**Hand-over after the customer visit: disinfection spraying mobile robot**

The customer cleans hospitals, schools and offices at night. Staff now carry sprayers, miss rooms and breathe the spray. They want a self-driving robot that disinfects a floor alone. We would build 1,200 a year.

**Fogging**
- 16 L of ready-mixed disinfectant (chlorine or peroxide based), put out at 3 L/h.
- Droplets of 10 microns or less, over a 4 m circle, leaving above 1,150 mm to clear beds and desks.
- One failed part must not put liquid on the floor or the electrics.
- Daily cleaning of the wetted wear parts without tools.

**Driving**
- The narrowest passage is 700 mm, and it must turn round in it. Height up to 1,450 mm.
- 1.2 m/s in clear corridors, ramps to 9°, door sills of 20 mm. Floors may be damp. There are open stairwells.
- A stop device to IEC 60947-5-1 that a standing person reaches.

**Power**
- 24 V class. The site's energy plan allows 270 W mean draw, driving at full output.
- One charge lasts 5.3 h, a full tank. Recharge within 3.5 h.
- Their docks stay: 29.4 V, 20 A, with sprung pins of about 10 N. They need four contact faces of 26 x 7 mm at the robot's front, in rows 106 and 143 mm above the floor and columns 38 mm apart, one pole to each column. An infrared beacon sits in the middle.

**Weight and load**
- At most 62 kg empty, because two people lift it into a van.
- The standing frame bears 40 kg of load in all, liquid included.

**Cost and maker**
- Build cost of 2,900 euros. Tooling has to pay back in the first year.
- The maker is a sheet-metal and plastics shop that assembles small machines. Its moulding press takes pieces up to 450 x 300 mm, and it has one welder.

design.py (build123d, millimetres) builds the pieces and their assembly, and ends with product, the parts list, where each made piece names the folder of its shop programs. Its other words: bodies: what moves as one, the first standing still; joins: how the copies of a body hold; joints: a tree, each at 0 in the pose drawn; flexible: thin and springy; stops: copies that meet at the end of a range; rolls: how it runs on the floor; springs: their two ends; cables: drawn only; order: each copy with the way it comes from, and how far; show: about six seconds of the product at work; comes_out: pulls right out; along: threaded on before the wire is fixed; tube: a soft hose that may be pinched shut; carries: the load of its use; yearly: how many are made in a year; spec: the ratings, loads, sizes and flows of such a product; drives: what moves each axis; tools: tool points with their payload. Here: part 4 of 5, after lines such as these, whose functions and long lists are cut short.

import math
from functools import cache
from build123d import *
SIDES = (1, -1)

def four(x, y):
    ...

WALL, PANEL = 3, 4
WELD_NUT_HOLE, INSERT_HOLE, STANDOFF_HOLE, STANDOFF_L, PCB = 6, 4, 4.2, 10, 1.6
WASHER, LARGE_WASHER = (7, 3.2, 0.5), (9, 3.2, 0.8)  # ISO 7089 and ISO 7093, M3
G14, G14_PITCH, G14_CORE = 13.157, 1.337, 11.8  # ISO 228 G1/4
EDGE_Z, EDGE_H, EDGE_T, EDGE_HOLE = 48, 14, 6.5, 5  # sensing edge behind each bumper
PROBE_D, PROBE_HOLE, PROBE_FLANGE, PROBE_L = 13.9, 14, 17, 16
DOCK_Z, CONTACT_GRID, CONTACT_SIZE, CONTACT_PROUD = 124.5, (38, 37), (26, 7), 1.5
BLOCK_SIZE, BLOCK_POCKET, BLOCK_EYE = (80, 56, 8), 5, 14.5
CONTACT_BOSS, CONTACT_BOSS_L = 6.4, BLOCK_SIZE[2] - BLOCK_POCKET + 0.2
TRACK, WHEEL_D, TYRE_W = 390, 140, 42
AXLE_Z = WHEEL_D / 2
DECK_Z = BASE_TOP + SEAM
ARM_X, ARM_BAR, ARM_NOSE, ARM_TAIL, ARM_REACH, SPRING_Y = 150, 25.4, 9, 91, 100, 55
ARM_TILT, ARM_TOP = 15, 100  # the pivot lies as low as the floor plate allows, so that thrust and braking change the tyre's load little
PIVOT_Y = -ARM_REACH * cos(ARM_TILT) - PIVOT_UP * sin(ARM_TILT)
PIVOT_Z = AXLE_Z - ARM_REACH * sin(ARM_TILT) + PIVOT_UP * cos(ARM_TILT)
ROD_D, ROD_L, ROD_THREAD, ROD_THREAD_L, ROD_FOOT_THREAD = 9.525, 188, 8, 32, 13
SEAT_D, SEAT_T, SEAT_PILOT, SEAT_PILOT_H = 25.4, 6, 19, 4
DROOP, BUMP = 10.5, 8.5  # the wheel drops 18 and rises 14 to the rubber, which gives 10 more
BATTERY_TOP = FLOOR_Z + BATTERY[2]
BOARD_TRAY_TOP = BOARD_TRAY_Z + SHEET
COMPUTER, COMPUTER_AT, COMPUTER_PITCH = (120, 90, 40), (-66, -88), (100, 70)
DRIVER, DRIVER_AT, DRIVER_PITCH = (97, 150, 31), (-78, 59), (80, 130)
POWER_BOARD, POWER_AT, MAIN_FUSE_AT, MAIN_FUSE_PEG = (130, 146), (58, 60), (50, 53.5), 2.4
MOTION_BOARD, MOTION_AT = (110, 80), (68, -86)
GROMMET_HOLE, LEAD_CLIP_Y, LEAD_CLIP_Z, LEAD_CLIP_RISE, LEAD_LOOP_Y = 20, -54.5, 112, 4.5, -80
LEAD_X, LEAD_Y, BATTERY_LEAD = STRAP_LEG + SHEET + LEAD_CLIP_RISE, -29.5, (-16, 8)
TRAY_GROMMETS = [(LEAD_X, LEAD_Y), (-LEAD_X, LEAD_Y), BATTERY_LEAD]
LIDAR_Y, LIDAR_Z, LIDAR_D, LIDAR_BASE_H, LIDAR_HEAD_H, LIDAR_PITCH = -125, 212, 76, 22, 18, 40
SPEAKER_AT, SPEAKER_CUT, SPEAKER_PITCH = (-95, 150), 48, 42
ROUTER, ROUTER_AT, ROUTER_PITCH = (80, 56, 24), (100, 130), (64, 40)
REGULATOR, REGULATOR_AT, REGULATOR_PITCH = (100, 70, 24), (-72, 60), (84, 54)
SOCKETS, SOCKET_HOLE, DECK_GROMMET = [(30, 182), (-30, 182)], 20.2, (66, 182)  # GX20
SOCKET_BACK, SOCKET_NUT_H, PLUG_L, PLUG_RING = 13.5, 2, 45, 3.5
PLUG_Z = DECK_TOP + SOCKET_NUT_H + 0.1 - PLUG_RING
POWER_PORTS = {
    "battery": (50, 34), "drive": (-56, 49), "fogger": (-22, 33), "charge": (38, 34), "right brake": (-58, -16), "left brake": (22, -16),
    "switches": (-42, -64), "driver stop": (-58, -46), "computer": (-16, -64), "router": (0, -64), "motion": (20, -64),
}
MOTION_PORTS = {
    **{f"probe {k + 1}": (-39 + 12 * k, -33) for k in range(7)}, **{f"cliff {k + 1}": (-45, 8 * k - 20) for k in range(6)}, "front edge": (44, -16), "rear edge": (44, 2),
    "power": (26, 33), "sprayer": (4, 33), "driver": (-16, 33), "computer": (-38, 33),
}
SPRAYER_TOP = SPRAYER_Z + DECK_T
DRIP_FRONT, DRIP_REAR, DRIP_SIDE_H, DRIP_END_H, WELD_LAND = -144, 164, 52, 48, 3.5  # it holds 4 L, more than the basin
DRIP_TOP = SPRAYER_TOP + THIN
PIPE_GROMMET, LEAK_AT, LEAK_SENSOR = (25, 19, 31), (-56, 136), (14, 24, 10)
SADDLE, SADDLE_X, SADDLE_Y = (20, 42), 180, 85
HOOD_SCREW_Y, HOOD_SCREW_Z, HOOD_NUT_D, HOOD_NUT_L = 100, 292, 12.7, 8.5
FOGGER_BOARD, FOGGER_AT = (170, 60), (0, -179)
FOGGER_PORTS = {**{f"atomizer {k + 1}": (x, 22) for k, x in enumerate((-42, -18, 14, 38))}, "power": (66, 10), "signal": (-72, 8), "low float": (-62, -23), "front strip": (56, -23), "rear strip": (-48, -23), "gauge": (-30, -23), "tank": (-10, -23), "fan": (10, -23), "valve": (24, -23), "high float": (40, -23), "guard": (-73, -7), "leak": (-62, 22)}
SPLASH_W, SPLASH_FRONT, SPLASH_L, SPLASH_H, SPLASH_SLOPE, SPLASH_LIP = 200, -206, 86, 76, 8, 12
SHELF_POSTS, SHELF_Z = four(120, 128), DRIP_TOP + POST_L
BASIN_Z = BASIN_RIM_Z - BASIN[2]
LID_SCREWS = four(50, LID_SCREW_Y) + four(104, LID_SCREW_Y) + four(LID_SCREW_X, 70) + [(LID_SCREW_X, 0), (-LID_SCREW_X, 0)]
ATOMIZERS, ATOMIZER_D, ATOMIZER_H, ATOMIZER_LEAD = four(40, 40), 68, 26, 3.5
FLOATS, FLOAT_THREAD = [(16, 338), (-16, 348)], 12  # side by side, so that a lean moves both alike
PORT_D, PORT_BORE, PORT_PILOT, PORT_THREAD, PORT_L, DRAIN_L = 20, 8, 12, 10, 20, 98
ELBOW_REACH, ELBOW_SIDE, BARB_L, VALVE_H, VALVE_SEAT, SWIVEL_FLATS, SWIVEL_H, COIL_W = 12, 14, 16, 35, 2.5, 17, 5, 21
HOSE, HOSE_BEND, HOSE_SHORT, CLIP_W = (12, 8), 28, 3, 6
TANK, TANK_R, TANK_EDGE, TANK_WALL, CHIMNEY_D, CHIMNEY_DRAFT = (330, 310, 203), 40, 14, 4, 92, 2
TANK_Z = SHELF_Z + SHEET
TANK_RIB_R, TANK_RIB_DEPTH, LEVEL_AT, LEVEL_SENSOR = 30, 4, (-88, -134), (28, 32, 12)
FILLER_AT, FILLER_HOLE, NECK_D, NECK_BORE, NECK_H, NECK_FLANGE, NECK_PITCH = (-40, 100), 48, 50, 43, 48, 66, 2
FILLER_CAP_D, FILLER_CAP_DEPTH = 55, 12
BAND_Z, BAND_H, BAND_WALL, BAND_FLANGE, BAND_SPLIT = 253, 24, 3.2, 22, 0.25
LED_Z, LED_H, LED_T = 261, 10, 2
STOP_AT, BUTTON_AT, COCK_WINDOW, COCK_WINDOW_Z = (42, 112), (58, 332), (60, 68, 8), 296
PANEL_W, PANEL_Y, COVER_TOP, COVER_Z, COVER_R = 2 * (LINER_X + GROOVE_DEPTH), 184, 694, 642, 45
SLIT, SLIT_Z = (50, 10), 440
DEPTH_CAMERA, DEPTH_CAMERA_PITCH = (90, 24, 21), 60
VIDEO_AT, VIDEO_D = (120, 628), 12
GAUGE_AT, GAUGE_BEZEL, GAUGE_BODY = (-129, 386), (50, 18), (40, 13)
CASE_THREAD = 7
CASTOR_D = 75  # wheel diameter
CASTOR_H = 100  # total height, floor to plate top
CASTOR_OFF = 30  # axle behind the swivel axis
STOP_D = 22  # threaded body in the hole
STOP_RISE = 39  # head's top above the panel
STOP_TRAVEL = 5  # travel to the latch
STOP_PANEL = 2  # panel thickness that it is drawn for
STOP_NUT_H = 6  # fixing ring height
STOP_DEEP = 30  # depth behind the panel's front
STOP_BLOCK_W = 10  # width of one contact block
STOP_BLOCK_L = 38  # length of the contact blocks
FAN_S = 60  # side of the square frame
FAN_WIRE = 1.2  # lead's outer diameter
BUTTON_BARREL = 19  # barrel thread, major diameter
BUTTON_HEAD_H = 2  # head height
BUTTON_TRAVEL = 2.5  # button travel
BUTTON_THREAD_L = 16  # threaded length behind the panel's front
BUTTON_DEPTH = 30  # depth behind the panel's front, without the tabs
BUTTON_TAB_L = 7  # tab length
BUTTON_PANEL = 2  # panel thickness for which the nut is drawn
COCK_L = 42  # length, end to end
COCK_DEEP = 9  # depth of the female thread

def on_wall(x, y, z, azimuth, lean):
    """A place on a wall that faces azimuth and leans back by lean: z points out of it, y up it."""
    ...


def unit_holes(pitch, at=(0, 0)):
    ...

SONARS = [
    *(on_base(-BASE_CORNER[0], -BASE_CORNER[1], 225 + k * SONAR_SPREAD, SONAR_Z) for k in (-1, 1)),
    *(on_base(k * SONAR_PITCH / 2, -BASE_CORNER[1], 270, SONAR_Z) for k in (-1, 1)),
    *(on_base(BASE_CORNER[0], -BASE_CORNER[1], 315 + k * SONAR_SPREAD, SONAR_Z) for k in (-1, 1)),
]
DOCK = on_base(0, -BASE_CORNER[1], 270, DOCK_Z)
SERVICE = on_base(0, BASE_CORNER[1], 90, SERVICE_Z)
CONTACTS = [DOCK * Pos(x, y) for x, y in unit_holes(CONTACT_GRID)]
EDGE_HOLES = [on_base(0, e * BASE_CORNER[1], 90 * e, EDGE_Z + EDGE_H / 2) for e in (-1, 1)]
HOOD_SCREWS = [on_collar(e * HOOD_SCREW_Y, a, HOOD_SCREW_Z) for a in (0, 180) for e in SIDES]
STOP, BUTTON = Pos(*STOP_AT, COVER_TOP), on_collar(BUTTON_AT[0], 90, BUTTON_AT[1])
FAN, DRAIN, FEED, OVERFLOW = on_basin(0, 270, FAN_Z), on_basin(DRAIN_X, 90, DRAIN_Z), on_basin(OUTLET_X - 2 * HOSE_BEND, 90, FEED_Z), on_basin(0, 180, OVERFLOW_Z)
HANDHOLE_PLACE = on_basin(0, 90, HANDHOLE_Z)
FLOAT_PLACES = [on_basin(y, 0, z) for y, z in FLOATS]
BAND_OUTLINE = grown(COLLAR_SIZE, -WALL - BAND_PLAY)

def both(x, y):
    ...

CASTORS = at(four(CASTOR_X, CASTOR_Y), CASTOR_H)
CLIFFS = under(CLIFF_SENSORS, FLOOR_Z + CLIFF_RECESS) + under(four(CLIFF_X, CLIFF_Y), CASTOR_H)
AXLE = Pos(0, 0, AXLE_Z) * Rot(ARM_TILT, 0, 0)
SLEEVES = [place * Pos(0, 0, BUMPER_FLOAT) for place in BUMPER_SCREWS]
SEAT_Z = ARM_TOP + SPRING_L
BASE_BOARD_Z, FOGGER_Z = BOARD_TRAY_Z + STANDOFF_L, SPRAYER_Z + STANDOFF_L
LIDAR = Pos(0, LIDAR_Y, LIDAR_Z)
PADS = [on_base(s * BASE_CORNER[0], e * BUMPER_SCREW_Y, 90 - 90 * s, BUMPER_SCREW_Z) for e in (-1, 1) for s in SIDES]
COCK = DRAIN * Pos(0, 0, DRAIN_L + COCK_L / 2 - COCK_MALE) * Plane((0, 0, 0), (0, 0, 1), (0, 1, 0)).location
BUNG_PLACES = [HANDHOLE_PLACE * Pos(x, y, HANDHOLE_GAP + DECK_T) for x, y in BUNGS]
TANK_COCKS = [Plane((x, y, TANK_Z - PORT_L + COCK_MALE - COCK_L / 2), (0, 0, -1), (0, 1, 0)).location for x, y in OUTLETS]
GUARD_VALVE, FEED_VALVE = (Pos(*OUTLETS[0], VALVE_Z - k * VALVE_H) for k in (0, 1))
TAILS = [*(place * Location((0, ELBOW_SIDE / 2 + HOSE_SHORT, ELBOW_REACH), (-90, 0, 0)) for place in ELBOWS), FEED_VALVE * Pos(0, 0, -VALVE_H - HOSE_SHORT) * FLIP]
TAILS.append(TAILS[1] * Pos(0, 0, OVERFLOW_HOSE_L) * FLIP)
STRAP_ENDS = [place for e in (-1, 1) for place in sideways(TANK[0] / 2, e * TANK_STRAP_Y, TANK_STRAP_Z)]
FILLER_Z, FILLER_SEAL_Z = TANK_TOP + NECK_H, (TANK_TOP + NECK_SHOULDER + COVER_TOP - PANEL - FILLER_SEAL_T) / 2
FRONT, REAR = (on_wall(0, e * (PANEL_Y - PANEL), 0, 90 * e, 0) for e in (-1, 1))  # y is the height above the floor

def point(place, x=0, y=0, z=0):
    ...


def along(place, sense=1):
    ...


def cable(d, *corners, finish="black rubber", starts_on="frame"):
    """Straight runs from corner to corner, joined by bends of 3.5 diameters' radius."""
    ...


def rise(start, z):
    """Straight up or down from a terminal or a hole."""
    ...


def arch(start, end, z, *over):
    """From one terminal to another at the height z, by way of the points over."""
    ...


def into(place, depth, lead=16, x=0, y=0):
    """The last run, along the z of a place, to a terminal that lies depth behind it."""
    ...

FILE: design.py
def lane(side, out, z, rear=None, front=-158):
    """Along one side of the drip tray: over its rear end if it comes from behind it, down through two wire saddles, and over its front end."""
    way = [(rear, LANE_RISE), (SADDLE_Y + 48, LANE_RISE)] * bool(rear) + [(SADDLE_Y + 16, 0), (-SADDLE_Y - 14, 0), (-SADDLE_Y - 44, LANE_RISE), (front, LANE_RISE)]
    return [(side * (SADDLE_X + out), y, z + up) for y, up in way]


def under_eave(side, y, z, name):
    """From the end of a lane, under the side of the splash cover, to a port of the fogger board."""
    return [(side * (SPLASH_W / 2 + 26), y, z), (side * (SPLASH_W / 2 - 6), y, z), *rise(FOGGER[name], z)[::-1]]


def under_basin(start, port):
    """From behind the basin, under it and over the drip tray's front end, to a port of the fogger board."""
    return [start, (port[0], -114, start[2]), *arch((port[0], -114, start[2]), port, DRIP_TOP + DRIP_END_H + 6)[1:]]


def ports(table, board, z):
    return {name: (board[0] + x, board[1] + y, z + PCB) for name, (x, y) in table.items()}


POWER, MOTION, FOGGER = ports(POWER_PORTS, POWER_AT, BASE_BOARD_Z), ports(MOTION_PORTS, MOTION_AT, BASE_BOARD_Z), ports(FOGGER_PORTS, FOGGER_AT, FOGGER_Z)
HOST = [(COMPUTER_AT[0] + COMPUTER[0] / 2 - 16, COMPUTER_AT[1] + 12 * (3 - k), BOARD_TRAY_TOP + COMPUTER[2] - 1) for k in range(7)]
DRIVER_FRONT, DRIVER_REAR = ([(DRIVER_AT[0] + x, DRIVER_AT[1] + e * (DRIVER[1] / 2 - 15), BOARD_TRAY_TOP + DRIVER[2] + 4) for x in (32, 12, -16, 24, 4, -28)] for e in (-1, 1))
PLUG_ENDS = (DECK_Z - SOCKET_BACK, PLUG_Z + PLUG_L)
POWER_SOCKET, POWER_PLUG = ((*SOCKETS[0], z) for z in PLUG_ENDS)
SIGNAL_SOCKET, SIGNAL_PLUG = ([(SOCKETS[1][0] + x, SOCKETS[1][1] + y, z) for x, y in four(2.2, 2.2)] for z in PLUG_ENDS)
USB_HOLES = [(DECK_GROMMET[0] + x, DECK_GROMMET[1]) for x in (-3, 3)]
ROUTER_SIDE = on_wall(ROUTER_AT[0], ROUTER_AT[1] - ROUTER[1] / 2, DECK_Z - ROUTER[2] / 2, 90, 0)
REGULATOR_SIDE = on_wall(REGULATOR_AT[0] + REGULATOR[0] / 2, REGULATOR_AT[1], DECK_Z - REGULATOR[2] / 2, 180, 0)
CONTACT_BACK = WALL + BLOCK_POCKET + CONTACT_BOSS_L + LARGE_WASHER[2] + WASHER[2] + 1.65

AXLE_END = ARM_X - ARM_BAR / 2 - 4
STRIP_Y, STRIP_Z = BAND_OUTLINE[1] / 2 - BAND_WALL - LED_T, LED_Z + LED_H / 2
RED, EAVE_Y, LANE_RISE = "red plastic", -164, 28  # leads pass under the side of the splash cover at EAVE_Y
CLIFF_WAYS = [  # the height of each lead, and its corners
    (158, (14, -140), (48, -170)), (158, (6, -140), (-48, -170)), (165, (126, -112)), (155, (2, -100), (2, -144), (-150, -150)),
    (157, (128, -66), (128, 150)), (163, (-1, -70), (-1, -138), (-132, -138), (-132, 150)),
]

# At the motion and fogger boards, CAN leads and floats end in JST PH plugs, the 24 V light strips in XA, atomizers in VH, and coils and other sensors in XH.
# At the power board the battery lead ends in an XT60 plug, and the others in plug-in terminals with coding pins, so that no lead does harm in a wrong socket.
# Each lead ends in a keyed plug or a ring lug, and motor, camera, deck and hood leads part at inline plugs; these are not drawn
CABLES = [
    # supply, drives and charging
    cable(8, *arch((*BATTERY_LEAD, BATTERY_TOP), POWER["battery"], 192, (140, 8)), finish=RED),  # its slack lets the pack out through the hatch
    cable(8, *arch(POWER["drive"], DRIVER_REAR[1], 200), finish=RED),
    *[cable(6, (s * AXLE_END, 0, AXLE_Z), (s * LEAD_X, 0, AXLE_Z), *rise((s * LEAD_X, LEAD_LOOP_Y, AXLE_Z), LEAD_CLIP_Z), *arch((*TRAY_GROMMETS[k], LEAD_CLIP_Z), DRIVER_FRONT[k], 196), starts_on=arm) for k, (s, arm) in enumerate(zip(SIDES, ("left arm", "right arm")))],
    *[cable(4.5, *arch(POWER[f"{hand} brake"], DRIVER_FRONT[k], z), finish=RED) for hand, k, z in (("left", 3, 203), ("right", 4, 187))],
    cable(3, *arch(POWER["driver stop"], DRIVER_FRONT[5], 181, (-40, 40)), finish="yellow plastic"),
    cable(3.5, *arch(MOTION["driver"], DRIVER_FRONT[2], 184)),
    *[cable(4, *rise(point(Pos(POWER["charge"]), y=s * 3.6), 184), (POWER["charge"][0] + 4 + s * 10, 56, 184), (56 + s * 4, -40, 184), (s * CONTACT_GRID[0] / 2 + 40, -200, 190), *into(CONTACTS[k], CONTACT_BACK, 26), finish=colour) for s, k, colour in ((1, 2, RED), (-1, 3, "black plastic"))],
    *[cable(3, *into(CONTACTS[k + 2], CONTACT_BACK, 12)[::-1], *into(CONTACTS[k], CONTACT_BACK, 12), finish=colour) for k, colour in ((0, RED), (1, "black plastic"))],
    # computer and the sensors of the base
    cable(3.5, *arch(POWER["computer"], HOST[0], 188)),
    cable(3.5, *arch(POWER["motion"], MOTION["power"], 166)),
    cable(3.5, *arch(MOTION["computer"], HOST[2], 187)),
    *[cable(3, *rise(MOTION[f"probe {k + 1}"], z), (MOTION[f"probe {k + 1}"][0], -146 - 2 * k, z), *into(place, PROBE_L)) for k, (place, z) in enumerate(zip([*SONARS[:4], DOCK, *SONARS[4:]], (178, 182, 174, 178, 164, 178, 182)))],
    *[cable(3, *arch(MOTION[f"cliff {k + 1}"], point(place, z=-PROBE_L), *way)) for k, (place, way) in enumerate(zip(CLIFFS, CLIFF_WAYS))],
    cable(3, *rise(MOTION["front edge"], 160), (112, -160, 160), *rise((50, -236, 160), EDGE_Z + EDGE_H / 2), *into(EDGE_HOLES[0], 0, 22)),
    cable(3, *rise(MOTION["rear edge"], 168), (132, -20, 168), (132, 110, 168), *rise((132, 234, 168), 106), *rise((50, 236, 106), EDGE_Z + EDGE_H / 2), *into(EDGE_HOLES[1], 0, 22)),
    # to the deck; their loops let it rise 150, so that a hand reaches the plugs
    cable(3, point(LIDAR, 0, LIDAR_D / 2, 7), *arch(point(LIDAR, 0, LIDAR_D / 2 + 24, 7), HOST[3], 196, (-60, -52), (-120, -52), (-120, -88))),
    cable(3, *rise(HOST[4], 203), (-126, -100, 203), (-126, 60, 203), (SPEAKER_AT[0], 100, 203), (SPEAKER_AT[0], SPEAKER_AT[1] - 20, 203)),
    cable(3.5, *rise(POWER["router"], DECK_Z - ROUTER[2] / 2), (120, -60, DECK_Z - ROUTER[2] / 2), *into(ROUTER_SIDE, 0, 60, -20)),
    cable(4.5, *rise(HOST[1], 212), (70, -70, 212), *into(ROUTER_SIDE, 0, 60, 20), finish="blue plastic"),
    cable(6, *rise(POWER["fogger"], 212), (36, 30, 212), (60, -24, 212), (-4, -24, 212), *into(REGULATOR_SIDE, 0, 26, 16), finish=RED),
    cable(6, *into(REGULATOR_SIDE, 0, 24, -20)[::-1], (16, 140, 190), *rise(POWER_SOCKET, 190)[::-1], finish=RED),
    cable(4, *arch(POWER["switches"], SIGNAL_SOCKET[1], 178, (16, 140))),
    cable(3.5, *arch(MOTION["sprayer"], SIGNAL_SOCKET[0], 174)),
    cable(4, *arch(HOST[5], (*USB_HOLES[0], 316), 199, (50, 100)), *lane(1, -6, 291, 168, -154), *rise((112, -166, 319), SLIT_Z), (DEPTH_CAMERA[0] / 2, -166, SLIT_Z)),
    cable(4, *arch(HOST[6], (*USB_HOLES[1], 311), 194, (56, 90)), *lane(1, 6, 291, 182, -150), (150, -160, 352), (30, -160, 352), (30, -196, 352), *rise((VIDEO_AT[0], -174, 352), VIDEO_AT[1] - 12)),
    # in the sprayer; loops in the leads to the hood let it rise until a hand reaches their plugs
    cable(6, *rise(POWER_PLUG, 304), (110, 190, 322), *lane(1, 0, 299, 176, -166), (130, -169, 299), *rise(FOGGER["power"], 299)[::-1], finish=RED),
    cable(4, *rise(SIGNAL_PLUG[1], 326), *lane(-1, 0, 298, 178), (-126, -168, 298), *rise(FOGGER["signal"], 298)[::-1]),
    *[cable(3, *rise(SIGNAL_PLUG[k], z), (164, 198, z), (164, 167, z), *rise((131 + x / 2, 167, z), z + 150), *rise((STOP_AT[0] + x, 167, z + 150), COVER_TOP + 8 - STOP_DEEP), point(STOP, x, STOP_BLOCK_L / 2 - 3, 8 - STOP_DEEP), finish="yellow plastic") for k, x, z in ((3, -STOP_BLOCK_W / 2, 354), (2, STOP_BLOCK_W / 2, 358))],
    cable(3, *rise(SIGNAL_PLUG[0], 314), (30, 204, 314), (140, 200, 330), (140, 150, 330), *into(BUTTON, BUTTON_DEPTH + BUTTON_TAB_L, 30)),
    # the atomizers' leads leave by the handhole cover and part at plugs behind it
    *[
        cable(ATOMIZER_LEAD, *rise((x, y + 29, BASIN_Z + WALL + ATOMIZER_H), 330), *[(x / 4, 12, 330), (x / 4, 76, 330)] * (y < 0), *into(place, 0, 30), point(place, z=18), *under_basin((low, 124, 273), FOGGER[f"atomizer {k}"]))
        for (x, y), place, low, k in zip(ATOMIZERS, BUNG_PLACES, (4, -11, 18, -33), (3, 2, 4, 1))
    ],
    cable(3, *under_basin((LEAK_AT[0], LEAK_AT[1] - LEAK_SENSOR[1] / 2, DRIP_TOP + LEAK_SENSOR[2] / 2), FOGGER["leak"])),
    *[cable(3, point(place, z=11), point(place, z=36), (SADDLE_X, -10, z), *lane(1, 0, z)[1:], *under_eave(1, EAVE_Y + 6, z + 20, name)) for place, z, name in zip(FLOAT_PLACES, (284, 290), ("low float", "high float"))],
    cable(2.8, point(FAN, 0, -FAN_S / 2 - 12, FAN_WIRE / 2), point(FAN, 0, -FAN_S / 2 - 16, 3), (4, -108, 316), *rise(FOGGER["fan"], 316)[::-1]),
    *[
        cable(3, point(place, COIL_W / 2, y, -20), point(place, 60, y, -20), point(place, 60, -24, -36), (SADDLE_X + out, 40, 284), *lane(1, out, 284, front=-165)[1:], *under_eave(1, EAVE_Y + out / 2 - 6, z, name))
        for place, y, out, z, name in ((GUARD_VALVE, 26, -6, 294, "guard"), (FEED_VALVE, 22, 6, 286, "valve"))
    ],
    cable(3, *rise((*LEVEL_AT, SHELF_Z - LEVEL_SENSOR[2]), 362), (-126, -140, 340), *under_eave(-1, EAVE_Y + 6, 306, "tank")),
    cable(2.5, *rise(FOGGER["front strip"], 288), (76, -196, 288), *rise((93, -198, 288), STRIP_Z), (93, -STRIP_Y, STRIP_Z)),
    cable(2.5, *under_eave(-1, EAVE_Y - 8, 288, "rear strip")[::-1], *lane(-1, 6, 288, 180, -170)[::-1], *rise((-130, 196, STRIP_Z), 316)[::-1], (-130, STRIP_Y, STRIP_Z)),
    cable(3, *into(FRONT * Pos(*GAUGE_AT, PANEL), 12, 20)[::-1], (GAUGE_AT[0], -152, 350), (0, -152, 350), (0, -190, 350), (-150, -190, 350), (-150, EAVE_Y, 314), (-80, EAVE_Y, 314), *rise(FOGGER["gauge"], 314)[::-1]),
]


# ---------------------------------------------------------------- the product
def made(folder, material, finish, **more):
    return {"folder": folder, "material": material, "finish": finish, **more}


def unit(name, material, finish, grams, *threads):
    return {"bought": name, "material": material, "finish": finish, "grams": grams, **({"threads": list(threads)} if threads else {})}


def thread(male, d, pitch, start, end, x=0, y=0):
    return {"male": male, "d": d, "pitch": pitch, "from": [x, y, start], "to": [x, y, end]}


def tapped(points):
    return [thread(False, 3, 0.5, 0, CASE_THREAD, x, y) for x, y in points]


def standard(size, *names, **more):
    return {name: {"bought": size, **more} for name in names}


def copies(name, *numbers):
    """copies("Pin", 3) is Pin-1 to Pin-3; copies("Pin", 2, 3) is Pin-2 to Pin-3."""
    first, last = numbers if len(numbers) == 2 else (1, numbers[0])
    return [f"{name}-{k}" for k in range(first, last + 1)]


def joined(how, names, *others):
    """Each of names to one other copy, or each to its own."""
    return [[name, others[k * len(others) // len(names)], how] for k, name in enumerate(names)]


def put(names, way=None, travel=40):
    names = [names] if isinstance(names, str) else names
    return {"put": names, "from": list(way), "travel": travel} if way else {"put": names}


def each(name, places, sense=1, travel=30):
    """Copies that go in along the z of their places."""
    return [put(f"{name}-{k + 1}", along(place, sense), travel) for k, place in enumerate(places)]


def group(name, *steps):
    return {"group": name, "steps": list(steps)}


def hinge(name, on, moves, where, axis, **more):
    return {"name": name, "type": "hinge", "on": on, "moves": moves, "at": list(where), "axis": list(axis), **more}


ABOVE, BELOW, AHEAD, BEHIND = (0, 0, 1), (0, 0, -1), (0, -1, 0), (0, 1, 0)
HANDS = {"left": (1, 1), "right": (2, -1)}  # copy number and side
CORNERS = ("front left", "front right", "rear left", "rear right")
HUB_FIXED = ("Hub axle", "Hub stator", "Hub windings", "Hub encoder", "Hub inner rings")
HUB_TURNING = ("Hub outer rings", "Hub magnets", "Hub drum", "Hub cover", "Tyre")
HOSES = ("Feed hose-1", "Overflow hose-1", "Drain hose-1", "Tank hose-1", "Feed hose-1", "Overflow hose-1")  # on the six tails
STEEL, STAINLESS, ALUMINIUM, FOAM = "mild steel S235", "stainless steel 304", "aluminium 6061-T6", "foam"  # the foam is closed-cell EPDM
ACID_PROOF = "stainless steel 316"
A2 = {"material": STAINLESS, "finish": "stainless steel"}  # fasteners that fog or run-off reaches
A4 = {"material": ACID_PROOF, "finish": "stainless steel"}  # those of the basin
WHITE, BLACK, ZINC, NATURAL = "#f1f1f0 plastic", "black paint", "zinc steel", "#e6e4dc plastic"
HUB = "hub servo motor 5.5 inch, 24 V 150 W, 5 N m rated, 9 peak, 1024-line encoder, with tyre"
CASTOR = "swivel castor, top plate 77 x 67, 75 x 25 polyurethane, 75 kg"
SCANNER = "360 degree lidar 76 x 40, 5 V 2.5 W, with its brushless motor"
BLOWER = "brushless fan motor with impeller 60 x 60 x 25, potted to IP68, 24 V 2 W, 4500 rpm, 38 m3/h"
MUSHROOM = "emergency stop button 22 mm, keyed, 40 mm head, 30 mm deep, IP65, twist release, 2 NC"
SWITCH = "panel push button 19 mm, latching, flush, 5 A"
BALL_VALVE = "mini ball valve G1/4, swivel male end with FKM face seal, female end, T handle, polypropylene with FKM seats"
COCK_THREADS = [{"male": male, "d": G14, "pitch": G14_PITCH, "from": [s * COCK_L / 2, 0, 0], "to": [s * (COCK_L / 2 - COCK_DEEP), 0, 0]} for male, s in ((True, -1), (False, 1))]
POWER_GX, SIGNAL_GX = "GX20 panel socket with nut, 4 pins of 10 A", "GX20 panel socket with nut, 8 pins of 5 A"
MIST_HEAD = "submersible ultrasonic atomizer head 1.7 MHz, 3 discs, 24 V 50 W, 750 ml/h, with dry and thermal cut-out"
SOLENOID = "2.5 mm seat, normally closed, 24 V 5 W, PP body with FKM seals"
LEVEL_SWITCH = "side-mount reed float switch M12, polypropylene, with nut"


def wheel_steps(hand):
    k, s = HANDS[hand]
    return [
        group(
            f"{hand} drive",
            put(f"Swing arm-{k}"),
            put(f"Pivot bush-{2 * k - 1}", (1, 0, 0)),
            put(f"Pivot bush-{2 * k}", (-1, 0, 0)),
            put([f"{name}-{k}" for name in HUB_FIXED + HUB_TURNING], along(AXLE, -1), 120),
            put(f"Axle cap-{k}", along(AXLE, -1), 80),
            put(copies("Axle screw", 2 * k - 1, 2 * k), along(AXLE, -1), 80),
            put(f"Clevis-{k}", ABOVE, 100),
            put(f"Pivot pin-{k}", (s, 0, 0), 80),
            put(f"Circlip-{k}", (-s, 0, 0), 20),
        ),
        put(f"@{hand} drive", ABOVE, 250),
    ]


def bridge_steps(k):
    return [
        group(
            f"castor row {k}",
            put(f"Castor bridge-{k}"),
            *[put([f"Castor {part}-{n}" for part in ("plate", "fork", "wheel")], BELOW, 100) for n in (2 * k - 1, 2 * k)],
            {"put": copies("Castor screw", 8 * k - 7, 8 * k), "from": BELOW, "travel": 24},
            put(copies("Castor nut", 8 * k - 7, 8 * k), ABOVE),
            put(copies("Cliff sensor", 2 * k + 1, 2 * k + 2), BELOW, 20),
        ),
        put(f"@castor row {k}", ABOVE, 150),
    ]


product = {
    "name": "Disinfection spraying mobile robot",
    "yearly": 1200,
    "pieces": {
        "Floor plate": made("floor_plate", STEEL, BLACK),
        "Castor bridge": made("castor_bridge", STEEL, BLACK),
        "Deck post": made("post", ALUMINIUM, "aluminium"),
        "Shelf post": made("post", ALUMINIUM, "aluminium"),
        "Deck": made("deck", STEEL, BLACK),
        "Lidar bracket": made("lidar_bracket", STEEL, BLACK),
        "Battery hatch": made("battery_hatch", STEEL, BLACK),
        "Battery strap": made("battery_strap", STEEL, BLACK),
        "Battery pad": made("battery_pad", FOAM, "black foam"),
        "Board tray": made("board_tray", "aluminium 5052-H32", "aluminium"),
        "Power board": made("power_board", "FR4", "green"),
        "Motion board": made("motion_board", "FR4", "green"),
        "Fogger board": made("fogger_board", "FR4", "green"),
        "Swing arm": made("swing_arm", STEEL, ZINC),
        "Axle cap": made("axle_cap", STEEL, ZINC),
        "Clevis": made("clevis", ALUMINIUM, "aluminium"),
        "Pivot pin": made("pivot_pin", "stainless steel 303", "stainless steel"),
        "Guide post": made("guide_post", "stainless steel 303", "stainless steel", threads=[thread(True, ROD_THREAD, 1.25, ROD_L, ROD_L - ROD_THREAD_L + 2)]),
        "Spring seat": made("spring_seat", ALUMINIUM, "aluminium", threads=[thread(False, ROD_THREAD, 1.25, SEAT_T, -SEAT_PILOT_H)]),
        "Spring": made("spring", "spring steel", "spring steel"),
        "Droop stop": made("droop_stop", "rubber NR", "black rubber"),
        "Bump stop": made("bump_stop", "rubber NR", "black rubber"),
        "Skirt": made("skirt", "ABS", WHITE),
        "Bumper": made("bumper", "ABS", WHITE),
        "Bumper pad": made("bumper_pad", FOAM, "black foam"),
        "Bumper sleeve": made("bumper_sleeve", ALUMINIUM, "#f1f1f0 paint"),
        "Service panel": made("service_panel", "ABS", WHITE),
        "Contact block": made("contact_block", "ABS", "black plastic"),
        "Charging contact": made("contact", "brass C360", "nickel"),
        "Slot spacer": made("slot_spacer", ALUMINIUM, "black anodised aluminium"),
        "Sprayer plate": made("sprayer_plate", STEEL, BLACK),
        "Light band": made("light_band", "PC", "#1f4fff plastic"),
        "Drip tray": made("drip_tray", STAINLESS, "stainless steel"),
        "Tray front": made("tray_front", STAINLESS, "stainless steel"),
        "Tray rear": made("tray_rear", STAINLESS, "stainless steel"),
        "Hood nut": made("hood_nut", STAINLESS, "stainless steel", threads=[thread(False, 4, 0.7, HOOD_NUT_L, 0)]),
        "Hood sleeve": made("hood_sleeve", ALUMINIUM, "#f1f1f0 paint"),
        "Splash cover": made("splash_cover", STAINLESS, "stainless steel"),
        "Shelf": made("shelf", STAINLESS, "stainless steel"),
        "Tank strap": made("tank_strap", STAINLESS, "stainless steel"),
        "Basin": made("basin", "PP", NATURAL),
        "Basin gasket": made("basin_gasket", FOAM, "black foam"),
        "Basin lid": made("basin_lid", "PP", NATURAL),
        "Handhole frame": made("handhole_frame", ACID_PROOF, "stainless steel"),
        "Handhole gasket": made("handhole_gasket", FOAM, "black foam"),
        "Handhole cover": made("handhole_cover", ACID_PROOF, "stainless steel"),
        "Feed port": made("feed_port", "PP", NATURAL),
        "Overflow port": made("feed_port", "PP", NATURAL),
        "Drain pipe": made("drain_pipe", "PP", NATURAL),
        "Tank": made("tank", "HDPE", NATURAL),
        "Tank outlet": made("tank_outlet", "HDPE", NATURAL),
        "Filler neck": made("filler_neck", "HDPE", NATURAL, threads=[thread(True, NECK_D, NECK_PITCH, NECK_H, NECK_H - FILLER_CAP_DEPTH)]),
        "Filler seal": made("filler_seal", FOAM, "black foam"),
        "Collar": made("collar", "ABS", WHITE),
        "Cheek": made("cheek", "ABS", WHITE),
        "Cheek liner": made("cheek_liner", "ABS", WHITE),
        "Side inset": made("side_inset", "acrylic", "#9aa6bd plastic"),
        "Front panel": made("front_panel", "ABS", WHITE),
        "Camera window": made("camera_window", "acrylic", "#15151a plastic"),
        "Rear panel": made("rear_panel", "ABS", WHITE),
        "Grille": made("grille", "ABS", WHITE),
        "Top cover": made("top_cover", "acrylic", "#101014 plastic"),
        "Mast foot": made("mast_foot", "ABS", WHITE),
        "Mast": made("mast", "PVC", WHITE),
        "Mast spigot": made("mast_spigot", "PVC", WHITE),
        "Head bowl": made("head_bowl", "PP", WHITE),
        "Head cap": made("head_cap", "PP", WHITE),
        "Nozzle": made("nozzle", "PP", WHITE),

        "Hub axle": unit(HUB, "steel C45", "steel", 130),
        "Hub stator": unit(HUB, "electrical steel M400-50A", "steel", 760),
        "Hub windings": unit(HUB, "copper", "copper", 430),
        "Hub encoder": unit(HUB, "FR4", "green", 10),
        "Hub inner rings": unit(HUB, "bearing steel 100Cr6", "steel", 22),
        "Hub outer rings": unit(HUB, "bearing steel 100Cr6", "steel", 40),
        "Hub magnets": unit(HUB, "NdFeB magnets in a steel ring", "nickel", 270),
        "Hub drum": unit(HUB, "aluminium A380", "aluminium", 340),
        "Hub cover": unit(HUB, "aluminium A380", "aluminium", 130),
        "Tyre": unit(HUB, "rubber", "black rubber", 200),
        "Castor plate": unit(CASTOR, "zinc steel", ZINC, 153),
        "Castor fork": unit(CASTOR, "zinc steel", ZINC, 194),
        "Castor wheel": unit(CASTOR, "rubber", "grey", 87),
        "Pivot bush": unit("flanged plain bush 10 x 12 x 10, flange 18, plastic", "filled pa6 with solid lubricant", "dark grey plastic", 0.71),
        "Circlip": {**unit("shaft circlip DIN 471 10 x 1, groove 9.6 x 1.1", "spring steel", "blackened spring steel", 0.427), "flexible": True},
        "Battery": unit("lithium battery pack 25.2 V 72 Ah, 1814 Wh, 7S12P of 6 Ah cells, 60 A peak, charged at 20 A, with protection board, thermistor and XT60 socket", "lithium cells in a case", "#2a5db0 plastic", 7000),
        "Computer": unit("fanless navigation computer 12 V 12 W, with CAN, USB, Ethernet and audio", "aluminium", "dark grey paint", 520, *tapped(unit_holes(COMPUTER_PITCH))),
        "Servo driver": unit("two-channel hub servo driver 24 V, 15 A rated and 30 A peak a channel, CAN, with a stop input", "aluminium", "black paint", 430, *tapped(unit_holes(DRIVER_PITCH))),
        "Router": unit("Wi-Fi and 4G router 12 V 3 W", "aluminium", "dark grey paint", 150, *tapped(unit_holes(ROUTER_PITCH))),
        "Fogger regulator": unit("potted buck-boost regulator, 18 to 36 V in, 24 V 10 A out, with current limit", "aluminium", "aluminium", 330, *tapped(unit_holes(REGULATOR_PITCH))),
        "Lidar base": unit(SCANNER, "ABS", "black plastic", 120, *tapped(four(LIDAR_PITCH / 2, LIDAR_PITCH / 2))),
        "Lidar head": unit(SCANNER, "ABS", "black plastic", 70),
        "Loudspeaker": unit("loudspeaker 52 mm, 4 ohm 5 W", "steel", "black paint", 110),
        "Sonar probe": unit("ultrasonic range probe 14 mm, 40 kHz, 5 V", "ABS", "#1a1a1c plastic", 8),
        "Docking eye": unit("infrared docking receiver 14 mm, 5 V", "PC", "#1a1a1c plastic", 6),
        "Cliff sensor": unit("infrared floor sensor 14 mm, 10 to 150 mm, 5 V, 10 ms, signals while it sees the floor", "PC", "#1a1a1c plastic", 6),
        "Bumper switch": unit("self-adhesive hollow sensing edge 14 x 6.5, trips at 1.5 mm and yields 5, with 8k2 end resistor, 24 V 0.01 A", "rubber EPDM", "black rubber", 40),
        "LED strip": unit("self-adhesive addressable RGB LED strip 10 mm, IP65, 24 V 5 W", "silicone", "#4f7dff plastic", 22),
        "Depth camera": unit("stereo depth camera 90 mm, USB 5 V 2 W", "aluminium", "black paint", 75, *tapped(both(DEPTH_CAMERA_PITCH / 2, 0))),
        "Video camera": unit("video camera module with M12 lens, USB 5 V 1 W", "ABS", "#1a1a1c plastic", 12),
        "Level display": unit("panel display for charge and low liquid, 5 V 0.3 W", "ABS", "#1a1a1c plastic", 12),
        "Level sensor": unit("capacitive liquid level sensor 28 mm, 5 V, senses through the tank's floor", "ABS", "white plastic", 15),
        "Leak sensor": unit("self-adhesive optical leak sensor 24 x 14, 5 V, signals while it is dry", "PC", "white plastic", 6),
        "Power socket": unit(POWER_GX, "zinc", "nickel", 19.3, thread(True, 20, 1, 13, 0)),
        "Power socket nut": unit(POWER_GX, "nickel brass", "nickel", 2.4, thread(False, 20, 1, 0, SOCKET_NUT_H)),
        "Power plug": unit("GX20 cable plug with ring and cable clamp, 4 contacts of 10 A", "zinc", "nickel", 41, thread(False, 20, 1, PLUG_RING, 12)),
        "Signal socket": unit(SIGNAL_GX, "zinc", "nickel", 19.5, thread(True, 20, 1, 13, 0)),
        "Signal socket nut": unit(SIGNAL_GX, "nickel brass", "nickel", 2.4, thread(False, 20, 1, 0, SOCKET_NUT_H)),
        "Signal plug": unit("GX20 cable plug with ring and cable clamp, 8 contacts of 5 A", "zinc", "nickel", 41.8, thread(False, 20, 1, PLUG_RING, 12)),
        "Lead clip": unit("self-adhesive nylon clip for a 6 mm lead", "PA6", "white plastic", 0.6),
        "Wire saddle": unit("self-adhesive nylon wire saddle 20 x 42", "PA6", "white plastic", 2),
        "Tray grommet": {**unit("rubber grommet for a 20 mm hole, 20 x 15, 2 mm panel", "rubber", "black rubber", 1.99), "flexible": True},
        "Deck grommet": {**unit("rubber grommet for a 20 mm hole, 20 x 15, 3 mm panel", "rubber", "black rubber", 2.17), "flexible": True},
        "Pipe grommet": {**unit("rubber grommet for a 25 mm hole, 25 x 19, 2 mm panel", "rubber EPDM", "black rubber", 2.6), "flexible": True},
        "Atomizer": unit(MIST_HEAD, ACID_PROOF, "stainless steel", 310),
        "Lead bung": unit("split rubber bung for a 3.5 mm lead, 12 mm hole", "rubber FKM", "black rubber", 2.5),
        "Float switch": unit(LEVEL_SWITCH, "PP", "white plastic", 12, thread(True, FLOAT_THREAD, 1.25, -14, 0)),
        "Float nut": unit(LEVEL_SWITCH, "PP", "white plastic", 1, thread(False, FLOAT_THREAD, 1.25, 0, 5)),
        "Fan frame": unit(BLOWER, "pbt, glass-filled", "black plastic", 37.7),
        "Fan rotor": unit(BLOWER, "pbt, glass-filled, on a steel ring magnet", "dark grey plastic", 26),
        "Fan leads": unit(BLOWER, "copper wire in pvc", "red and black plastic", 0.17),
        **{name: unit(BALL_VALVE, "PP", "grey plastic", 9, *COCK_THREADS) for name in ("Drain cock", "Shut-off cock", "Tank cock")},
        **{name: unit(BALL_VALVE, "PP", "blue plastic", 3) for name in ("Cock handle", "Shut-off handle", "Tank cock handle")},
        "Guard valve": unit(f"direct-acting solenoid valve, swivel G1/4 with FKM face seal to G1/4 female, {SOLENOID}", "PP", "white plastic", 95, thread(True, G14, G14_PITCH, 9, 0), thread(False, G14, G14_PITCH, -VALVE_H, PORT_THREAD - VALVE_H)),
        "Feed valve": unit(f"direct-acting solenoid valve, swivel G1/4 with FKM face seal to 8 mm hose, {SOLENOID}", "PP", "white plastic", 95, thread(True, G14, G14_PITCH, 9, 0)),
        "Duckbill valve": unit("duckbill check valve with a tail for 8 mm hose, opens at 2 mbar, PP with FKM lips", "PP", "white plastic", 3),
        **{f"{name} elbow": unit("swivel hose barb elbow G1/4 with FKM face seal, hose 8 mm, polypropylene", "PP", "white plastic", 5, thread(True, G14, G14_PITCH, -9, 0)) for name in ("Feed", "Overflow", "Drain", "Tank")},
        **{f"{name} hose": {**unit("silicone hose 8 x 12", "silicone", "clear", grams), "tube": HOSE[0]} for name, grams in (("Feed", 9), ("Overflow", 4), ("Drain", 15), ("Tank", 16))},
        "Hose clip": unit("reusable spring band clip for 12 mm hose, stainless", STAINLESS, "stainless steel", 1.2),
        "Hose holder": unit("self-adhesive nylon clip for a 12 mm hose", "PA6", "white plastic", 0.9),
        "Contact washer": unit("large washer ISO7093 M3, 9 x 0.8", "zinc steel", ZINC, 0.35),
        "Strap nut": unit("hexagon weld nut DIN 929 M4, A2", STAINLESS, "stainless steel", 1.6, thread(False, 4, 0.7, -0.65, 3.5)),
        "Grille screw": unit("knurled thumb screw M4 x 8, low, head 16 x 3.5", STAINLESS, "stainless steel", 6.2, thread(True, 4, 0.7, 0, -8)),
        "Filler cap": unit("vented screw cap M50 x 2, ribbed, polypropylene", "PP", "black plastic", 11, thread(False, NECK_D, NECK_PITCH, -FILLER_CAP_DEPTH, 0)),
        "Strainer": unit("filler strainer basket 42 x 60, 0.3 mm slots", "PP", "white plastic", 8),
        "Stop body": unit(MUSHROOM, "pa6", "black plastic", 14, thread(True, STOP_D, 1.5, -13, -0.5)),
        "Stop head": unit(MUSHROOM, "pa6", "red plastic", 14),
        "Stop nut": unit(MUSHROOM, "pa6", "grey plastic", 4, thread(False, STOP_D, 1.5, -STOP_PANEL - STOP_NUT_H, -STOP_PANEL)),
        "Stop contacts": unit(MUSHROOM, "pa6", "grey plastic", 28),
        "Power switch": unit(SWITCH, STAINLESS, "stainless steel", 21.6, thread(True, BUTTON_BARREL, 1, 0, -BUTTON_THREAD_L)),
        "Power button": unit(SWITCH, STAINLESS, "stainless steel", 3.6),
        "Switch nut": unit(SWITCH, "nickel brass", "nickel", 4.2, thread(False, BUTTON_BARREL, 1, -BUTTON_PANEL, -BUTTON_PANEL - 3)),

        # Screws that clamp metal to metal go in with medium thread locker, which is not listed, simplified. It cracks ABS, PC and acrylic, so hood, band,
        # bumper and service screws have a dry nylon patch instead, and contact, handhole and thumb screws none. Band and service screws get 0.25 N m.
        **standard("ORING 14x2", "Float O-ring", material="rubber FKM"),
        **standard("ORING 69x2.5", "Mast O-ring", material="rubber FKM"),
        **standard("ISO7380 M3x5", "Service screw"),
        **standard("ISO7380 M3x6", "Board screw", "Case screw"),
        **standard("ISO7380 M3x6", "Bracket screw", "Lidar screw", "Speaker screw", "Band screw", "Fogger board screw", "Camera screw", **A2),
        **standard("ISO7380 M3x8", "Router screw", "Regulator screw", **A2),
        **standard("ISO7380 M3x8", "Contact screw"),
        **standard("ISO7380 M4x6", "Splash cover screw", **A2),
        **standard("ISO7380 M4x8", "Strap screw", **A2),
        **standard("ISO7380 M4x10", "Hood screw", **A2),
        **standard("ISO7380 M4x20", "Handhole screw", **A4),
        **standard("TAPPING 4.8x13", "Fan screw", **A4),
        **standard("ISO7380 M4x16", "Lid screw", **A4),
        **standard("ISO7380 M5x8", "Battery screw", "Hatch screw", "Tray screw"),
        **standard("ISO7380 M5x12", "Bridge screw"),
        **standard("ISO7380 M5x16", "Guide screw"),
        **standard("ISO10642 M5x20", "Bumper screw", finish=ZINC),
        **standard("ISO7380 M6x12", "Spacer screw", "Sprayer screw", **A2),
        **standard("ISO7380 M6x16", "Clevis screw", "Floor screw"),
        **standard("ISO7380 M6x16", "Deck screw", "Post screw", "Shelf screw", **A2),
        **standard("ISO7380 M8x20", "Castor screw"),
        **standard("ISO4762 M6x25", "Axle screw"),
        **standard("TAPPING 4.2x19", "Basin screw", **A2),
        **standard("TAPPING 3.5x16", "Liner screw", **A2),
        **standard("TAPPING 2.9x13", "Foot screw", **A2),
        **standard("ISO4032 M4", "Handhole nut", **A4),
        **standard("DIN466 M4", "Knurled nut", **A4),
        **standard("ISO10511 M4", "Lid nut", **A4),
        **standard("ISO7040 M8", "Castor nut"),
        **standard("ISO4035 M8", "Seat lock nut"),
        **standard("ISO7089 M3", "Band washer", **A2),
        **standard("ISO7089 M4", "Handhole washer", **A4),
        **standard("DIN137 M3", "Contact spring washer"),
        **standard("INSERT M3x3", "Skirt insert"),
        **standard("INSERT M4x4", "Grille insert"),
        **standard("STANDOFF M3x10", "Tray standoff"),
        **standard("STANDOFF M3x10", "Plate standoff", **A2),
    },
    "bodies": {
        "frame": ["Floor plate-1"],
        **{f"{hand} arm": [f"{name}-{k}" for name in ("Swing arm", "Axle cap", *HUB_FIXED)] + copies("Pivot bush", 2 * k - 1, 2 * k) + copies("Axle screw", 2 * k - 1, 2 * k) for hand, (k, s) in HANDS.items()},
        **{f"{hand} hub": [f"{name}-{k}" for name in HUB_TURNING] for hand, (k, s) in HANDS.items()},
        **{f"{corner} fork": [f"Castor fork-{k + 1}"] for k, corner in enumerate(CORNERS)},
        **{f"{corner} roller": [f"Castor wheel-{k + 1}"] for k, corner in enumerate(CORNERS)},
        "scanner": ["Lidar head-1"],
        "impeller": ["Fan rotor-1"],
        "mushroom": ["Stop head-1"],
        "button": ["Power button-1"],
        "cock ball": ["Cock handle-1"],
        "shut-off ball": ["Shut-off handle-1"],
        "tank cock ball": ["Tank cock handle-1"],
        "cap": ["Filler cap-1"],
    },
    "joins": [
        *joined("press", copies("Pivot bush", 4), *copies("Swing arm", 2)),
        # Standoffs are clinched into their sheet
        *joined("press", copies("Tray standoff", 8), "Board tray-1"),
        *joined("press", copies("Plate standoff", 6), "Sprayer plate-1"),
        *joined("press", copies("Droop stop", 2), *copies("Guide post", 2)),
        *joined("press", copies("Bump stop", 2), *copies("Guide post", 2)),
        *joined("press", copies("Skirt insert", 4), "Skirt-1"),  # melted in
        *joined("press", copies("Grille insert", 4), "Rear panel-1"),  # melted in
        *joined("press", copies("Lead bung", 4), "Handhole cover-1"),
        *joined("rests", copies("Atomizer", 4), "Basin-1"),
        *joined("glue", copies("Battery pad", 2), *copies("Battery strap", 2)),
        *joined("glue", copies("Lead clip", 2), "Battery strap-1"),
        *joined("glue", [*copies("Wire saddle", 4), "Leak sensor-1"], "Drip tray-1"),
        *joined("glue", [*copies("Sonar probe", 6), "Docking eye-1"], "Skirt-1"),  # bedded in silicone, and pushed out to be changed
        *joined("glue", copies("Cliff sensor", 6), "Floor plate-1", *copies("Castor bridge", 2)),
        *joined("glue", ["Contact block-1", *copies("Bumper switch", 2), *copies("Bumper pad", 4)], "Skirt-1"),
        *joined("glue", copies("LED strip", 2), *copies("Light band", 2)),
        *joined("weld", ["Tray front-1", "Tray rear-1", *copies("Hood nut", 4)], "Drip tray-1"),  # TIG, tight all along
        *joined("weld", copies("Strap nut", 4), "Shelf-1"),  # by their projections
        *joined("weld", ["Feed port-1", "Overflow port-1", "Drain pipe-1"], "Basin-1"),
        *joined("weld", [*copies("Tank outlet", 2), "Filler neck-1"], "Tank-1"),
        *joined("glue", ["Level sensor-1"], "Shelf-1"),
        *joined("press", ["Feed elbow-1", "Overflow elbow-1", "Drain elbow-1", "Tank elbow-1", "Feed valve-1", "Duckbill valve-1"], *HOSES),  # each hose is pushed over its barbs
        *joined("clamp", copies("Hose clip", 6), *HOSES),
        *joined("glue", ["Hose holder-1"], "Collar-1"),
        *joined("glue", copies("Cheek", 2), *copies("Cheek liner", 2)),
        *joined("glue", copies("Side inset", 2), *copies("Cheek", 2)),
        *[join for liner in copies("Cheek liner", 2) for join in joined("glue", ["Front panel-1", "Rear panel-1", "Top cover-1"], liner)],
        *[join for other in ("Top cover-1", "Collar-1") for join in joined("glue", ["Front panel-1", "Rear panel-1"], other)],  # these seams are sealed against run-off
        *joined("glue", ["Camera window-1", "Video camera-1", "Level display-1"], "Front panel-1"),
        *joined("glue", copies("Mast spigot", 2), "Mast-1"),
        *joined("weld", ["Head bowl-1", *copies("Nozzle", 4)], "Head cap-1"),
        # Mast and head push on and pull off by hand, held by the O-rings' friction and their weight
        *joined("press", copies("Mast O-ring", 2), *copies("Mast spigot", 2)),
        *joined("press", copies("Mast O-ring", 2), "Basin lid-1", "Head bowl-1"),
    ],

    # Each bumper slides 5 mm on its sleeves, against its pads and its sensing edge; it is counted with the frame
    "joints": [
        *[hinge(f"{hand} suspension", "frame", f"{hand} arm", (s * ARM_X, PIVOT_Y, PIVOT_Z), (1, 0, 0), range=[-DROOP, BUMP]) for hand, (k, s) in HANDS.items()],
        *[hinge(f"{hand} wheel", f"{hand} arm", f"{hand} hub", (s * TRACK / 2, 0, AXLE_Z), (1, 0, 0)) for hand, (k, s) in HANDS.items()],
        *[hinge(f"{corner} swivel", "frame", f"{corner} fork", point(place), ABOVE) for corner, place in zip(CORNERS, CASTORS)],
        *[hinge(f"{corner} castor", f"{corner} fork", f"{corner} roller", point(place, 0, CASTOR_OFF, CASTOR_D / 2 - CASTOR_H), (1, 0, 0)) for corner, place in zip(CORNERS, CASTORS)],
        hinge("lidar", "frame", "scanner", point(LIDAR, z=LIDAR_BASE_H), ABOVE),
        hinge("fan", "frame", "impeller", point(FAN), along(FAN)),
        hinge("drain", "frame", "cock ball", point(COCK), along(COCK), range=[0, 90]),
        hinge("shut-off", "frame", "shut-off ball", point(TANK_COCKS[0]), along(TANK_COCKS[0], -1), range=[0, 90]),
        hinge("tank drain", "frame", "tank cock ball", point(TANK_COCKS[1]), along(TANK_COCKS[1]), range=[0, 90]),
        {"name": "emergency stop", "type": "slide", "on": "frame", "moves": "mushroom", "at": point(STOP, z=STOP_RISE), "axis": along(STOP, -1), "range": [0, STOP_TRAVEL]},
        {"name": "power", "type": "slide", "on": "frame", "moves": "button", "at": point(BUTTON, z=BUTTON_HEAD_H), "axis": along(BUTTON, -1), "range": [0, BUTTON_TRAVEL]},
        {"name": "filler", "type": "screw", "on": "frame", "moves": "cap", "at": [*FILLER_AT, FILLER_Z], "axis": ABOVE, "pitch": NECK_PITCH, "range": [0, 360 * FILLER_CAP_DEPTH / NECK_PITCH], "comes_out": True},
    ],
    "stops": [{"joint": f"{hand} suspension", "at": end, "between": [f"Swing arm-{k}", f"{name}-{k}"]} for hand, (k, s) in HANDS.items() for end, name in ((-DROOP, "Droop stop"), (BUMP, "Bump stop"))],
    "springs": [{"copy": f"Spring-{k}", "from": ["frame", [s * ARM_X, SPRING_Y, SEAT_Z]], "to": [f"{hand} arm", [s * ARM_X, SPRING_Y, ARM_TOP]]} for hand, (k, s) in HANDS.items()],
    "drives": [
        *[{"joint": f"{hand} wheel", "by": [f"Hub stator-{k}", f"Hub magnets-{k}"], "rated": 5, "peak": 9, "speed": 984, "brake": False} for hand, (k, s) in HANDS.items()],
        {"joint": "lidar", "by": ["Lidar base-1", "Lidar head-1"], "rated": 0.01, "peak": 0.02, "speed": 3600, "brake": False},
        {"joint": "fan", "by": ["Fan frame-1", "Fan rotor-1"], "rated": 0.002, "peak": 0.004, "speed": 27000, "brake": False},
    ],
    "rolls": {"along": AHEAD, "wheels": [[f"{hand} wheel", f"Tyre-{k}"] for hand, (k, s) in HANDS.items()] + [[f"{corner} castor", f"Castor wheel-{k + 1}"] for k, corner in enumerate(CORNERS)]},
    "tools": [{"on": "Tank-1", "at": [0, 0, TANK_Z + TANK[2] / 2], "payload_kg": 16}, {"on": "Sprayer plate-1", "at": [0, 0, SPRAYER_TOP], "payload_kg": 24}],
    "carries": [{"on": ["Tank-1"], "newtons": 160}, {"on": ["Sprayer plate-1"], "newtons": 240}],
    # Rails. Battery: 24 V (21 to 29.4 V), 11 A at full fog and 36 A peak, 40 A main fuse, to the power board by 4 mm2 leads and an XT60 plug.
    #   Drive: 24 A peak, 25 A fuse, stop relay K1 (35 A), to the servo driver. Before K1 closes, K8 charges its capacitors for 0.5 s at most,
    #     from behind the same fuse, through a 0.3 A resettable fuse and 22 ohms; K8 then drops, and K1 stays open if the rail has not passed three quarters of the pack's voltage.
    #   Fogger: 15 A fuse, stop relay K2 (16 A), to the regulator, which holds 24 V at 9.1 A; from there by two pins a pole of the power plug to the fogger board.
    #     There a 1.5 A fuse feeds fan, valves, LED strips and the 5 V converter.
    #   Charge: contacts, 29.4 V 20 A, 4 mm2 leads, an ideal diode, 30 A fuse. A flat or switched-off robot charges through the ideal diode; a running one senses the dock and bridges it with K3 (35 A).
    #     The ideal diode (U3, Q6, Q7) is fed by the dock and carries its full current, so K3 may drop at any time.
    #   Logic: 3 A fuse, through the power button. 12 V 2 A from converter U1 to computer and router. 5 V 2 A from converter U2 to the motion board. USB 5 V from the computer.
    # Hub motors and their encoders: servo driver channels 1 and 2 (19 A peak each), one cable each through the hollow axle. They brake electrically, and have no holding brake.
    #   Whenever the drive rail is under 17 V (stop, power off, blown fuse, pack cut out, K1 dropped by the controller), the break contacts of K4 to K7 (16 A) short their windings, by a brake lead each.
    # Stop button, by two cables and the signal plug: one NC contact opens the driver's stop input, so that it brakes at once, and drops K2.
    #   The other drops K8, and K1, which a capacitor holds in for the second that braking takes.
    #   The motion board reads pack, drive rail, charger and stop button on analogue inputs. With K1 and K8 open the rail falls to 0 V; if it stays up, one is welded and the robot won't start.
    # Power button: the signal plug. Lidar, depth camera, video camera, loudspeaker, router and motion board: the computer's sockets. Servo driver and fogger board: CAN from the motion board.
    # Sonar probes, cliff sensors, docking eye and bumper switches: inputs of the motion board, one cable each. A broken lead of a bumper switch or cliff sensor stops the robot.
    #   The motion board holds the robot to 0.3 m/s in reverse, in turns and over floor that the depth camera has not seen whole. Full, on a damp floor, it then stops in 50 mm,
    #   and the cliff sensors look 68 mm or more ahead of the trailing castors and 54 mm outside them, at both ends.
    #   Up to 1.2 m/s is allowed straight ahead only, while the depth camera sees floor from 0.8 to 2 m; that stop takes 0.8 m.
    #   For the first 200 mm after a change of direction it creeps at 0.05 m/s, as the leading castors then touch the floor only 8 mm behind the corner sensors.
    #   Sills and ramps are marked on its map. It meets a sill at 0.3 m/s, backs off 300 mm for a new run after a stop, and goes down ramps backwards.
    #   If it sticks with its front castors already beyond a sill, it can't back off, and calls for help.
    #   The driver ramps at 0.5 m/s2, and gives more than the rated torque only up to 0.3 m/s, for a sill or a stop on a ramp.
    # Atomizers (2.1 A each), fan, feed valve, guard valve and LED strips: outputs of the fogger board. Floats, level sensor, leak sensor and display: its 5 V ports.
    #   The two valves in series (0.2 to 0.35 L/min) open at the low float and shut at the high one, each read over 10 s; at each start they are tried one at a time.
    #   The overflow takes 0.45 L/min to the drip tray before the fan's screws are wet. A wet or unplugged leak sensor cuts the guard valve's current by itself, and calls for help.
    #   The fan runs on for a minute after the atomizers, to clear the mast. The level sensor is a switch that warns of an empty tank.
    "cables": CABLES,
    "order": [
        put("Floor plate-1"),
        put(copies("Cliff sensor", 2), BELOW),
        *bridge_steps(1),
        *bridge_steps(2),
        put(copies("Bridge screw", 8), ABOVE, 120),
        put(copies("Guide post", 2), ABOVE, 100),
        put(copies("Guide screw", 2), BELOW),
        put(copies("Droop stop", 2), ABOVE, 200),
        *wheel_steps("left"),
        *wheel_steps("right"),
        put(copies("Clevis screw", 4), BELOW),
        put(copies("Bump stop", 2), ABOVE, 140),
        put(copies("Spring", 2), ABOVE, 140),
        put(copies("Spring seat", 2), ABOVE),
        put(copies("Seat lock nut", 2), ABOVE),
        group("front strap", put("Battery strap-1"), put("Battery pad-1", BELOW, 100), put("Lead clip-1", (1, 0, 0)), put("Lead clip-2", (-1, 0, 0))),
        put("@front strap", ABOVE, 180),
        group("rear strap", put("Battery strap-2"), put("Battery pad-2", BELOW, 100)),
        put("@rear strap", ABOVE, 180),
        put(copies("Battery screw", 4), ABOVE, 180),
        group(
            "electronics",
            put("Board tray-1"),
            put(copies("Tray standoff", 8), BELOW),
            put(copies("Tray grommet", 3), ABOVE),
            put(["Computer-1", "Servo driver-1", "Power board-1", "Motion board-1"], ABOVE),
            put(copies("Case screw", 8), BELOW),
            put(copies("Board screw", 8), ABOVE, 50),
        ),
        put("@electronics", ABOVE, 120),
        put(copies("Tray screw", 4), ABOVE, 120),
        put(copies("Deck post", 6), ABOVE, 200),
        put(copies("Floor screw", 6), BELOW),
        group(
            "skirt",
            put("Skirt-1"),
            put(copies("Skirt insert", 4), along(SERVICE)),
            group("contacts", put("Contact block-1"), put(copies("Charging contact", 4), along(DOCK)), *[put(copies(f"Contact {name}", 4), along(DOCK, -1)) for name in ("washer", "spring washer", "screw")]),
            put("@contacts", along(DOCK, -1)),
            put("Docking eye-1", along(DOCK)),
            *each("Sonar probe", SONARS),
            put("Bumper switch-1", AHEAD, 120),
            put("Bumper switch-2", BEHIND, 120),
            *each("Bumper pad", PADS),
        ),
        put("@skirt", ABOVE, 260),
        put("Bumper-1", AHEAD, 300),
        put("Bumper-2", BEHIND, 300),
        *each("Bumper sleeve", SLEEVES),
        *each("Bumper screw", SLEEVES),
        group(
            "deck",
            put("Deck-1"),
            group("lidar", put("Lidar bracket-1"), put(["Lidar base-1", "Lidar head-1"], ABOVE), put(copies("Lidar screw", 4), BELOW)),
            put("@lidar", BELOW, 60),
            put(copies("Bracket screw", 4), BELOW),
            put("Loudspeaker-1", ABOVE, 60),
            put(copies("Speaker screw", 4), ABOVE),
            put(["Router-1", "Fogger regulator-1", "Power socket-1", "Signal socket-1"], BELOW),
            put([*copies("Router screw", 4), *copies("Regulator screw", 4), "Power socket nut-1", "Signal socket nut-1", "Deck grommet-1", *copies("Slot spacer", 4)], ABOVE),
            put(copies("Spacer screw", 4), BELOW, 50),
        ),
        put("@deck", ABOVE, 60),
        put(copies("Deck screw", 6), ABOVE, 60),
        group(
            "sprayer",
            put("Sprayer plate-1"),
            put(copies("Plate standoff", 6), BELOW),
            put("Fogger board-1", ABOVE),
            put(copies("Fogger board screw", 6), ABOVE),
            *[step for k, way in ((1, AHEAD), (2, BEHIND)) for step in (group(f"band {k}", put(f"Light band-{k}"), put(f"LED strip-{k}", ABOVE)), put(f"@band {k}", way, 240))],
            put(copies("Band washer", 8), BELOW),
            put(copies("Band screw", 8), BELOW),
            group(
                "drip tray",
                put("Drip tray-1"),
                put("Tray front-1", AHEAD),
                put("Tray rear-1", BEHIND),
                *each("Hood nut", HOOD_SCREWS),
                put("Pipe grommet-1", BEHIND),
                put([*copies("Wire saddle", 4), "Leak sensor-1"], ABOVE, 60),
            ),
            put("@drip tray", ABOVE),
            group(
                "fogger",
                put("Basin-1"),
                put(["Feed port-1", "Drain pipe-1"], along(FEED)),
                put("Overflow port-1", along(OVERFLOW)),
                put("Feed elbow-1", along(FEED)),
                put("Overflow elbow-1", along(OVERFLOW)),
                group("overflow hose", put("Overflow hose-1"), put("Hose clip-2", along(TAILS[1], -1), 10), put("Hose clip-6", along(TAILS[1]), 10), put("Duckbill valve-1", along(TAILS[1]), 20)),
                put("@overflow hose", along(TAILS[1]), 20),
                {"put": ["Handhole frame-1"], "path": [[0, -4, 0], [0, 0, 110]]},
                put(copies("Handhole screw", 4), along(HANDHOLE_PLACE, -1), 25),
                put(copies("Handhole washer", 4), along(HANDHOLE_PLACE)),
                put(copies("Handhole nut", 4), along(HANDHOLE_PLACE)),
                put(copies("Atomizer", 4), ABOVE, 180),
                *[step for k in (1, 2) for step in (group(f"float {k}", put(f"Float switch-{k}"), put(f"Float O-ring-{k}", along(FLOAT_PLACES[0]))), {"put": [f"@float {k}"], "path": [[-20, 0, 0.35], [0, 0, 130]]})],
                *each("Float nut", FLOAT_PLACES),
                put(["Fan frame-1", "Fan rotor-1", "Fan leads-1"], along(FAN)),
                put(copies("Fan screw", 4), along(FAN, -1)),
                put("Basin gasket-1", ABOVE),
                put("Basin lid-1", ABOVE, 90),
                put(copies("Lid screw", len(LID_SCREWS)), ABOVE),
                *[{"put": [f"Lid nut-{k + 1}"], "path": [[0, 0, -15], [x, y, 0]]} for k, (x, y) in enumerate(LID_SCREWS)],
                put("Handhole gasket-1", along(HANDHOLE_PLACE)),
                put("Handhole cover-1", along(HANDHOLE_PLACE)),
                put(copies("Knurled nut", 4) + copies("Lead bung", 4), along(HANDHOLE_PLACE)),
            ),
            {"put": ["@fogger"], "path": [[0, -39.5, 0.7], [0, 0, 80]]},  # lowered, and then slid back with its drain pipe through the grommet
            put(copies("Basin screw", 4), BELOW),
            put(["Drain cock-1", "Cock handle-1"], along(DRAIN)),
            {"put": ["Splash cover-1"], "path": [[0, 0, 22], [0, -120, 0]]},
            put(copies("Splash cover screw", 2), ABOVE, 90),
            put(copies("Shelf post", 4), ABOVE, 230),
            put(copies("Post screw", 4), BELOW),
        ),
        put("@sprayer", ABOVE),
        put(copies("Sprayer screw", 4), ABOVE, 230),
        put(["Power plug-1", "Signal plug-1"], ABOVE, 60),
        group("shelf", put("Shelf-1"), *each("Strap nut", STRAP_ENDS, -1), put("Depth camera-1", AHEAD), put(copies("Camera screw", 2), BEHIND), put("Level sensor-1", BELOW)),
        put("@shelf", ABOVE, 80),
        put(copies("Shelf screw", 4), ABOVE, 50),
        group(
            "tank",
            put("Tank-1"),
            put("Filler neck-1", ABOVE),
            put(copies("Tank outlet", 2), BELOW),
        ),
        put("@tank", ABOVE, 110),
        put(["Shut-off cock-1", "Shut-off handle-1"], BELOW, 15),
        put("Guard valve-1", BELOW, 15),
        {"put": ["Feed valve-1"], "path": [[0, 0, -10], [0, 80, 0]]},
        put(["Tank cock-1", "Tank cock handle-1"], BELOW, 15),
        put("Tank elbow-1", BELOW, 15),
        group("tank hose", put("Tank hose-1"), put("Hose clip-4", along(TAILS[3], -1), 10)),
        put("@tank hose", along(TAILS[3]), 14),
        group("feed hose", put("Feed hose-1"), put("Hose clip-1", along(TAILS[0], -1), 10), put("Hose clip-5", ABOVE, 10)),
        {"put": ["@feed hose"], "path": [[0, 0, -15], [-24, 21, 0], [0, 0, 50], [0, 60, 0]]},  # over the tray's rear wall, and pushed on before its clips are let go
        put(copies("Tank strap", 2), ABOVE, 300),
        *each("Strap screw", STRAP_ENDS),
        put("Filler seal-1", ABOVE),
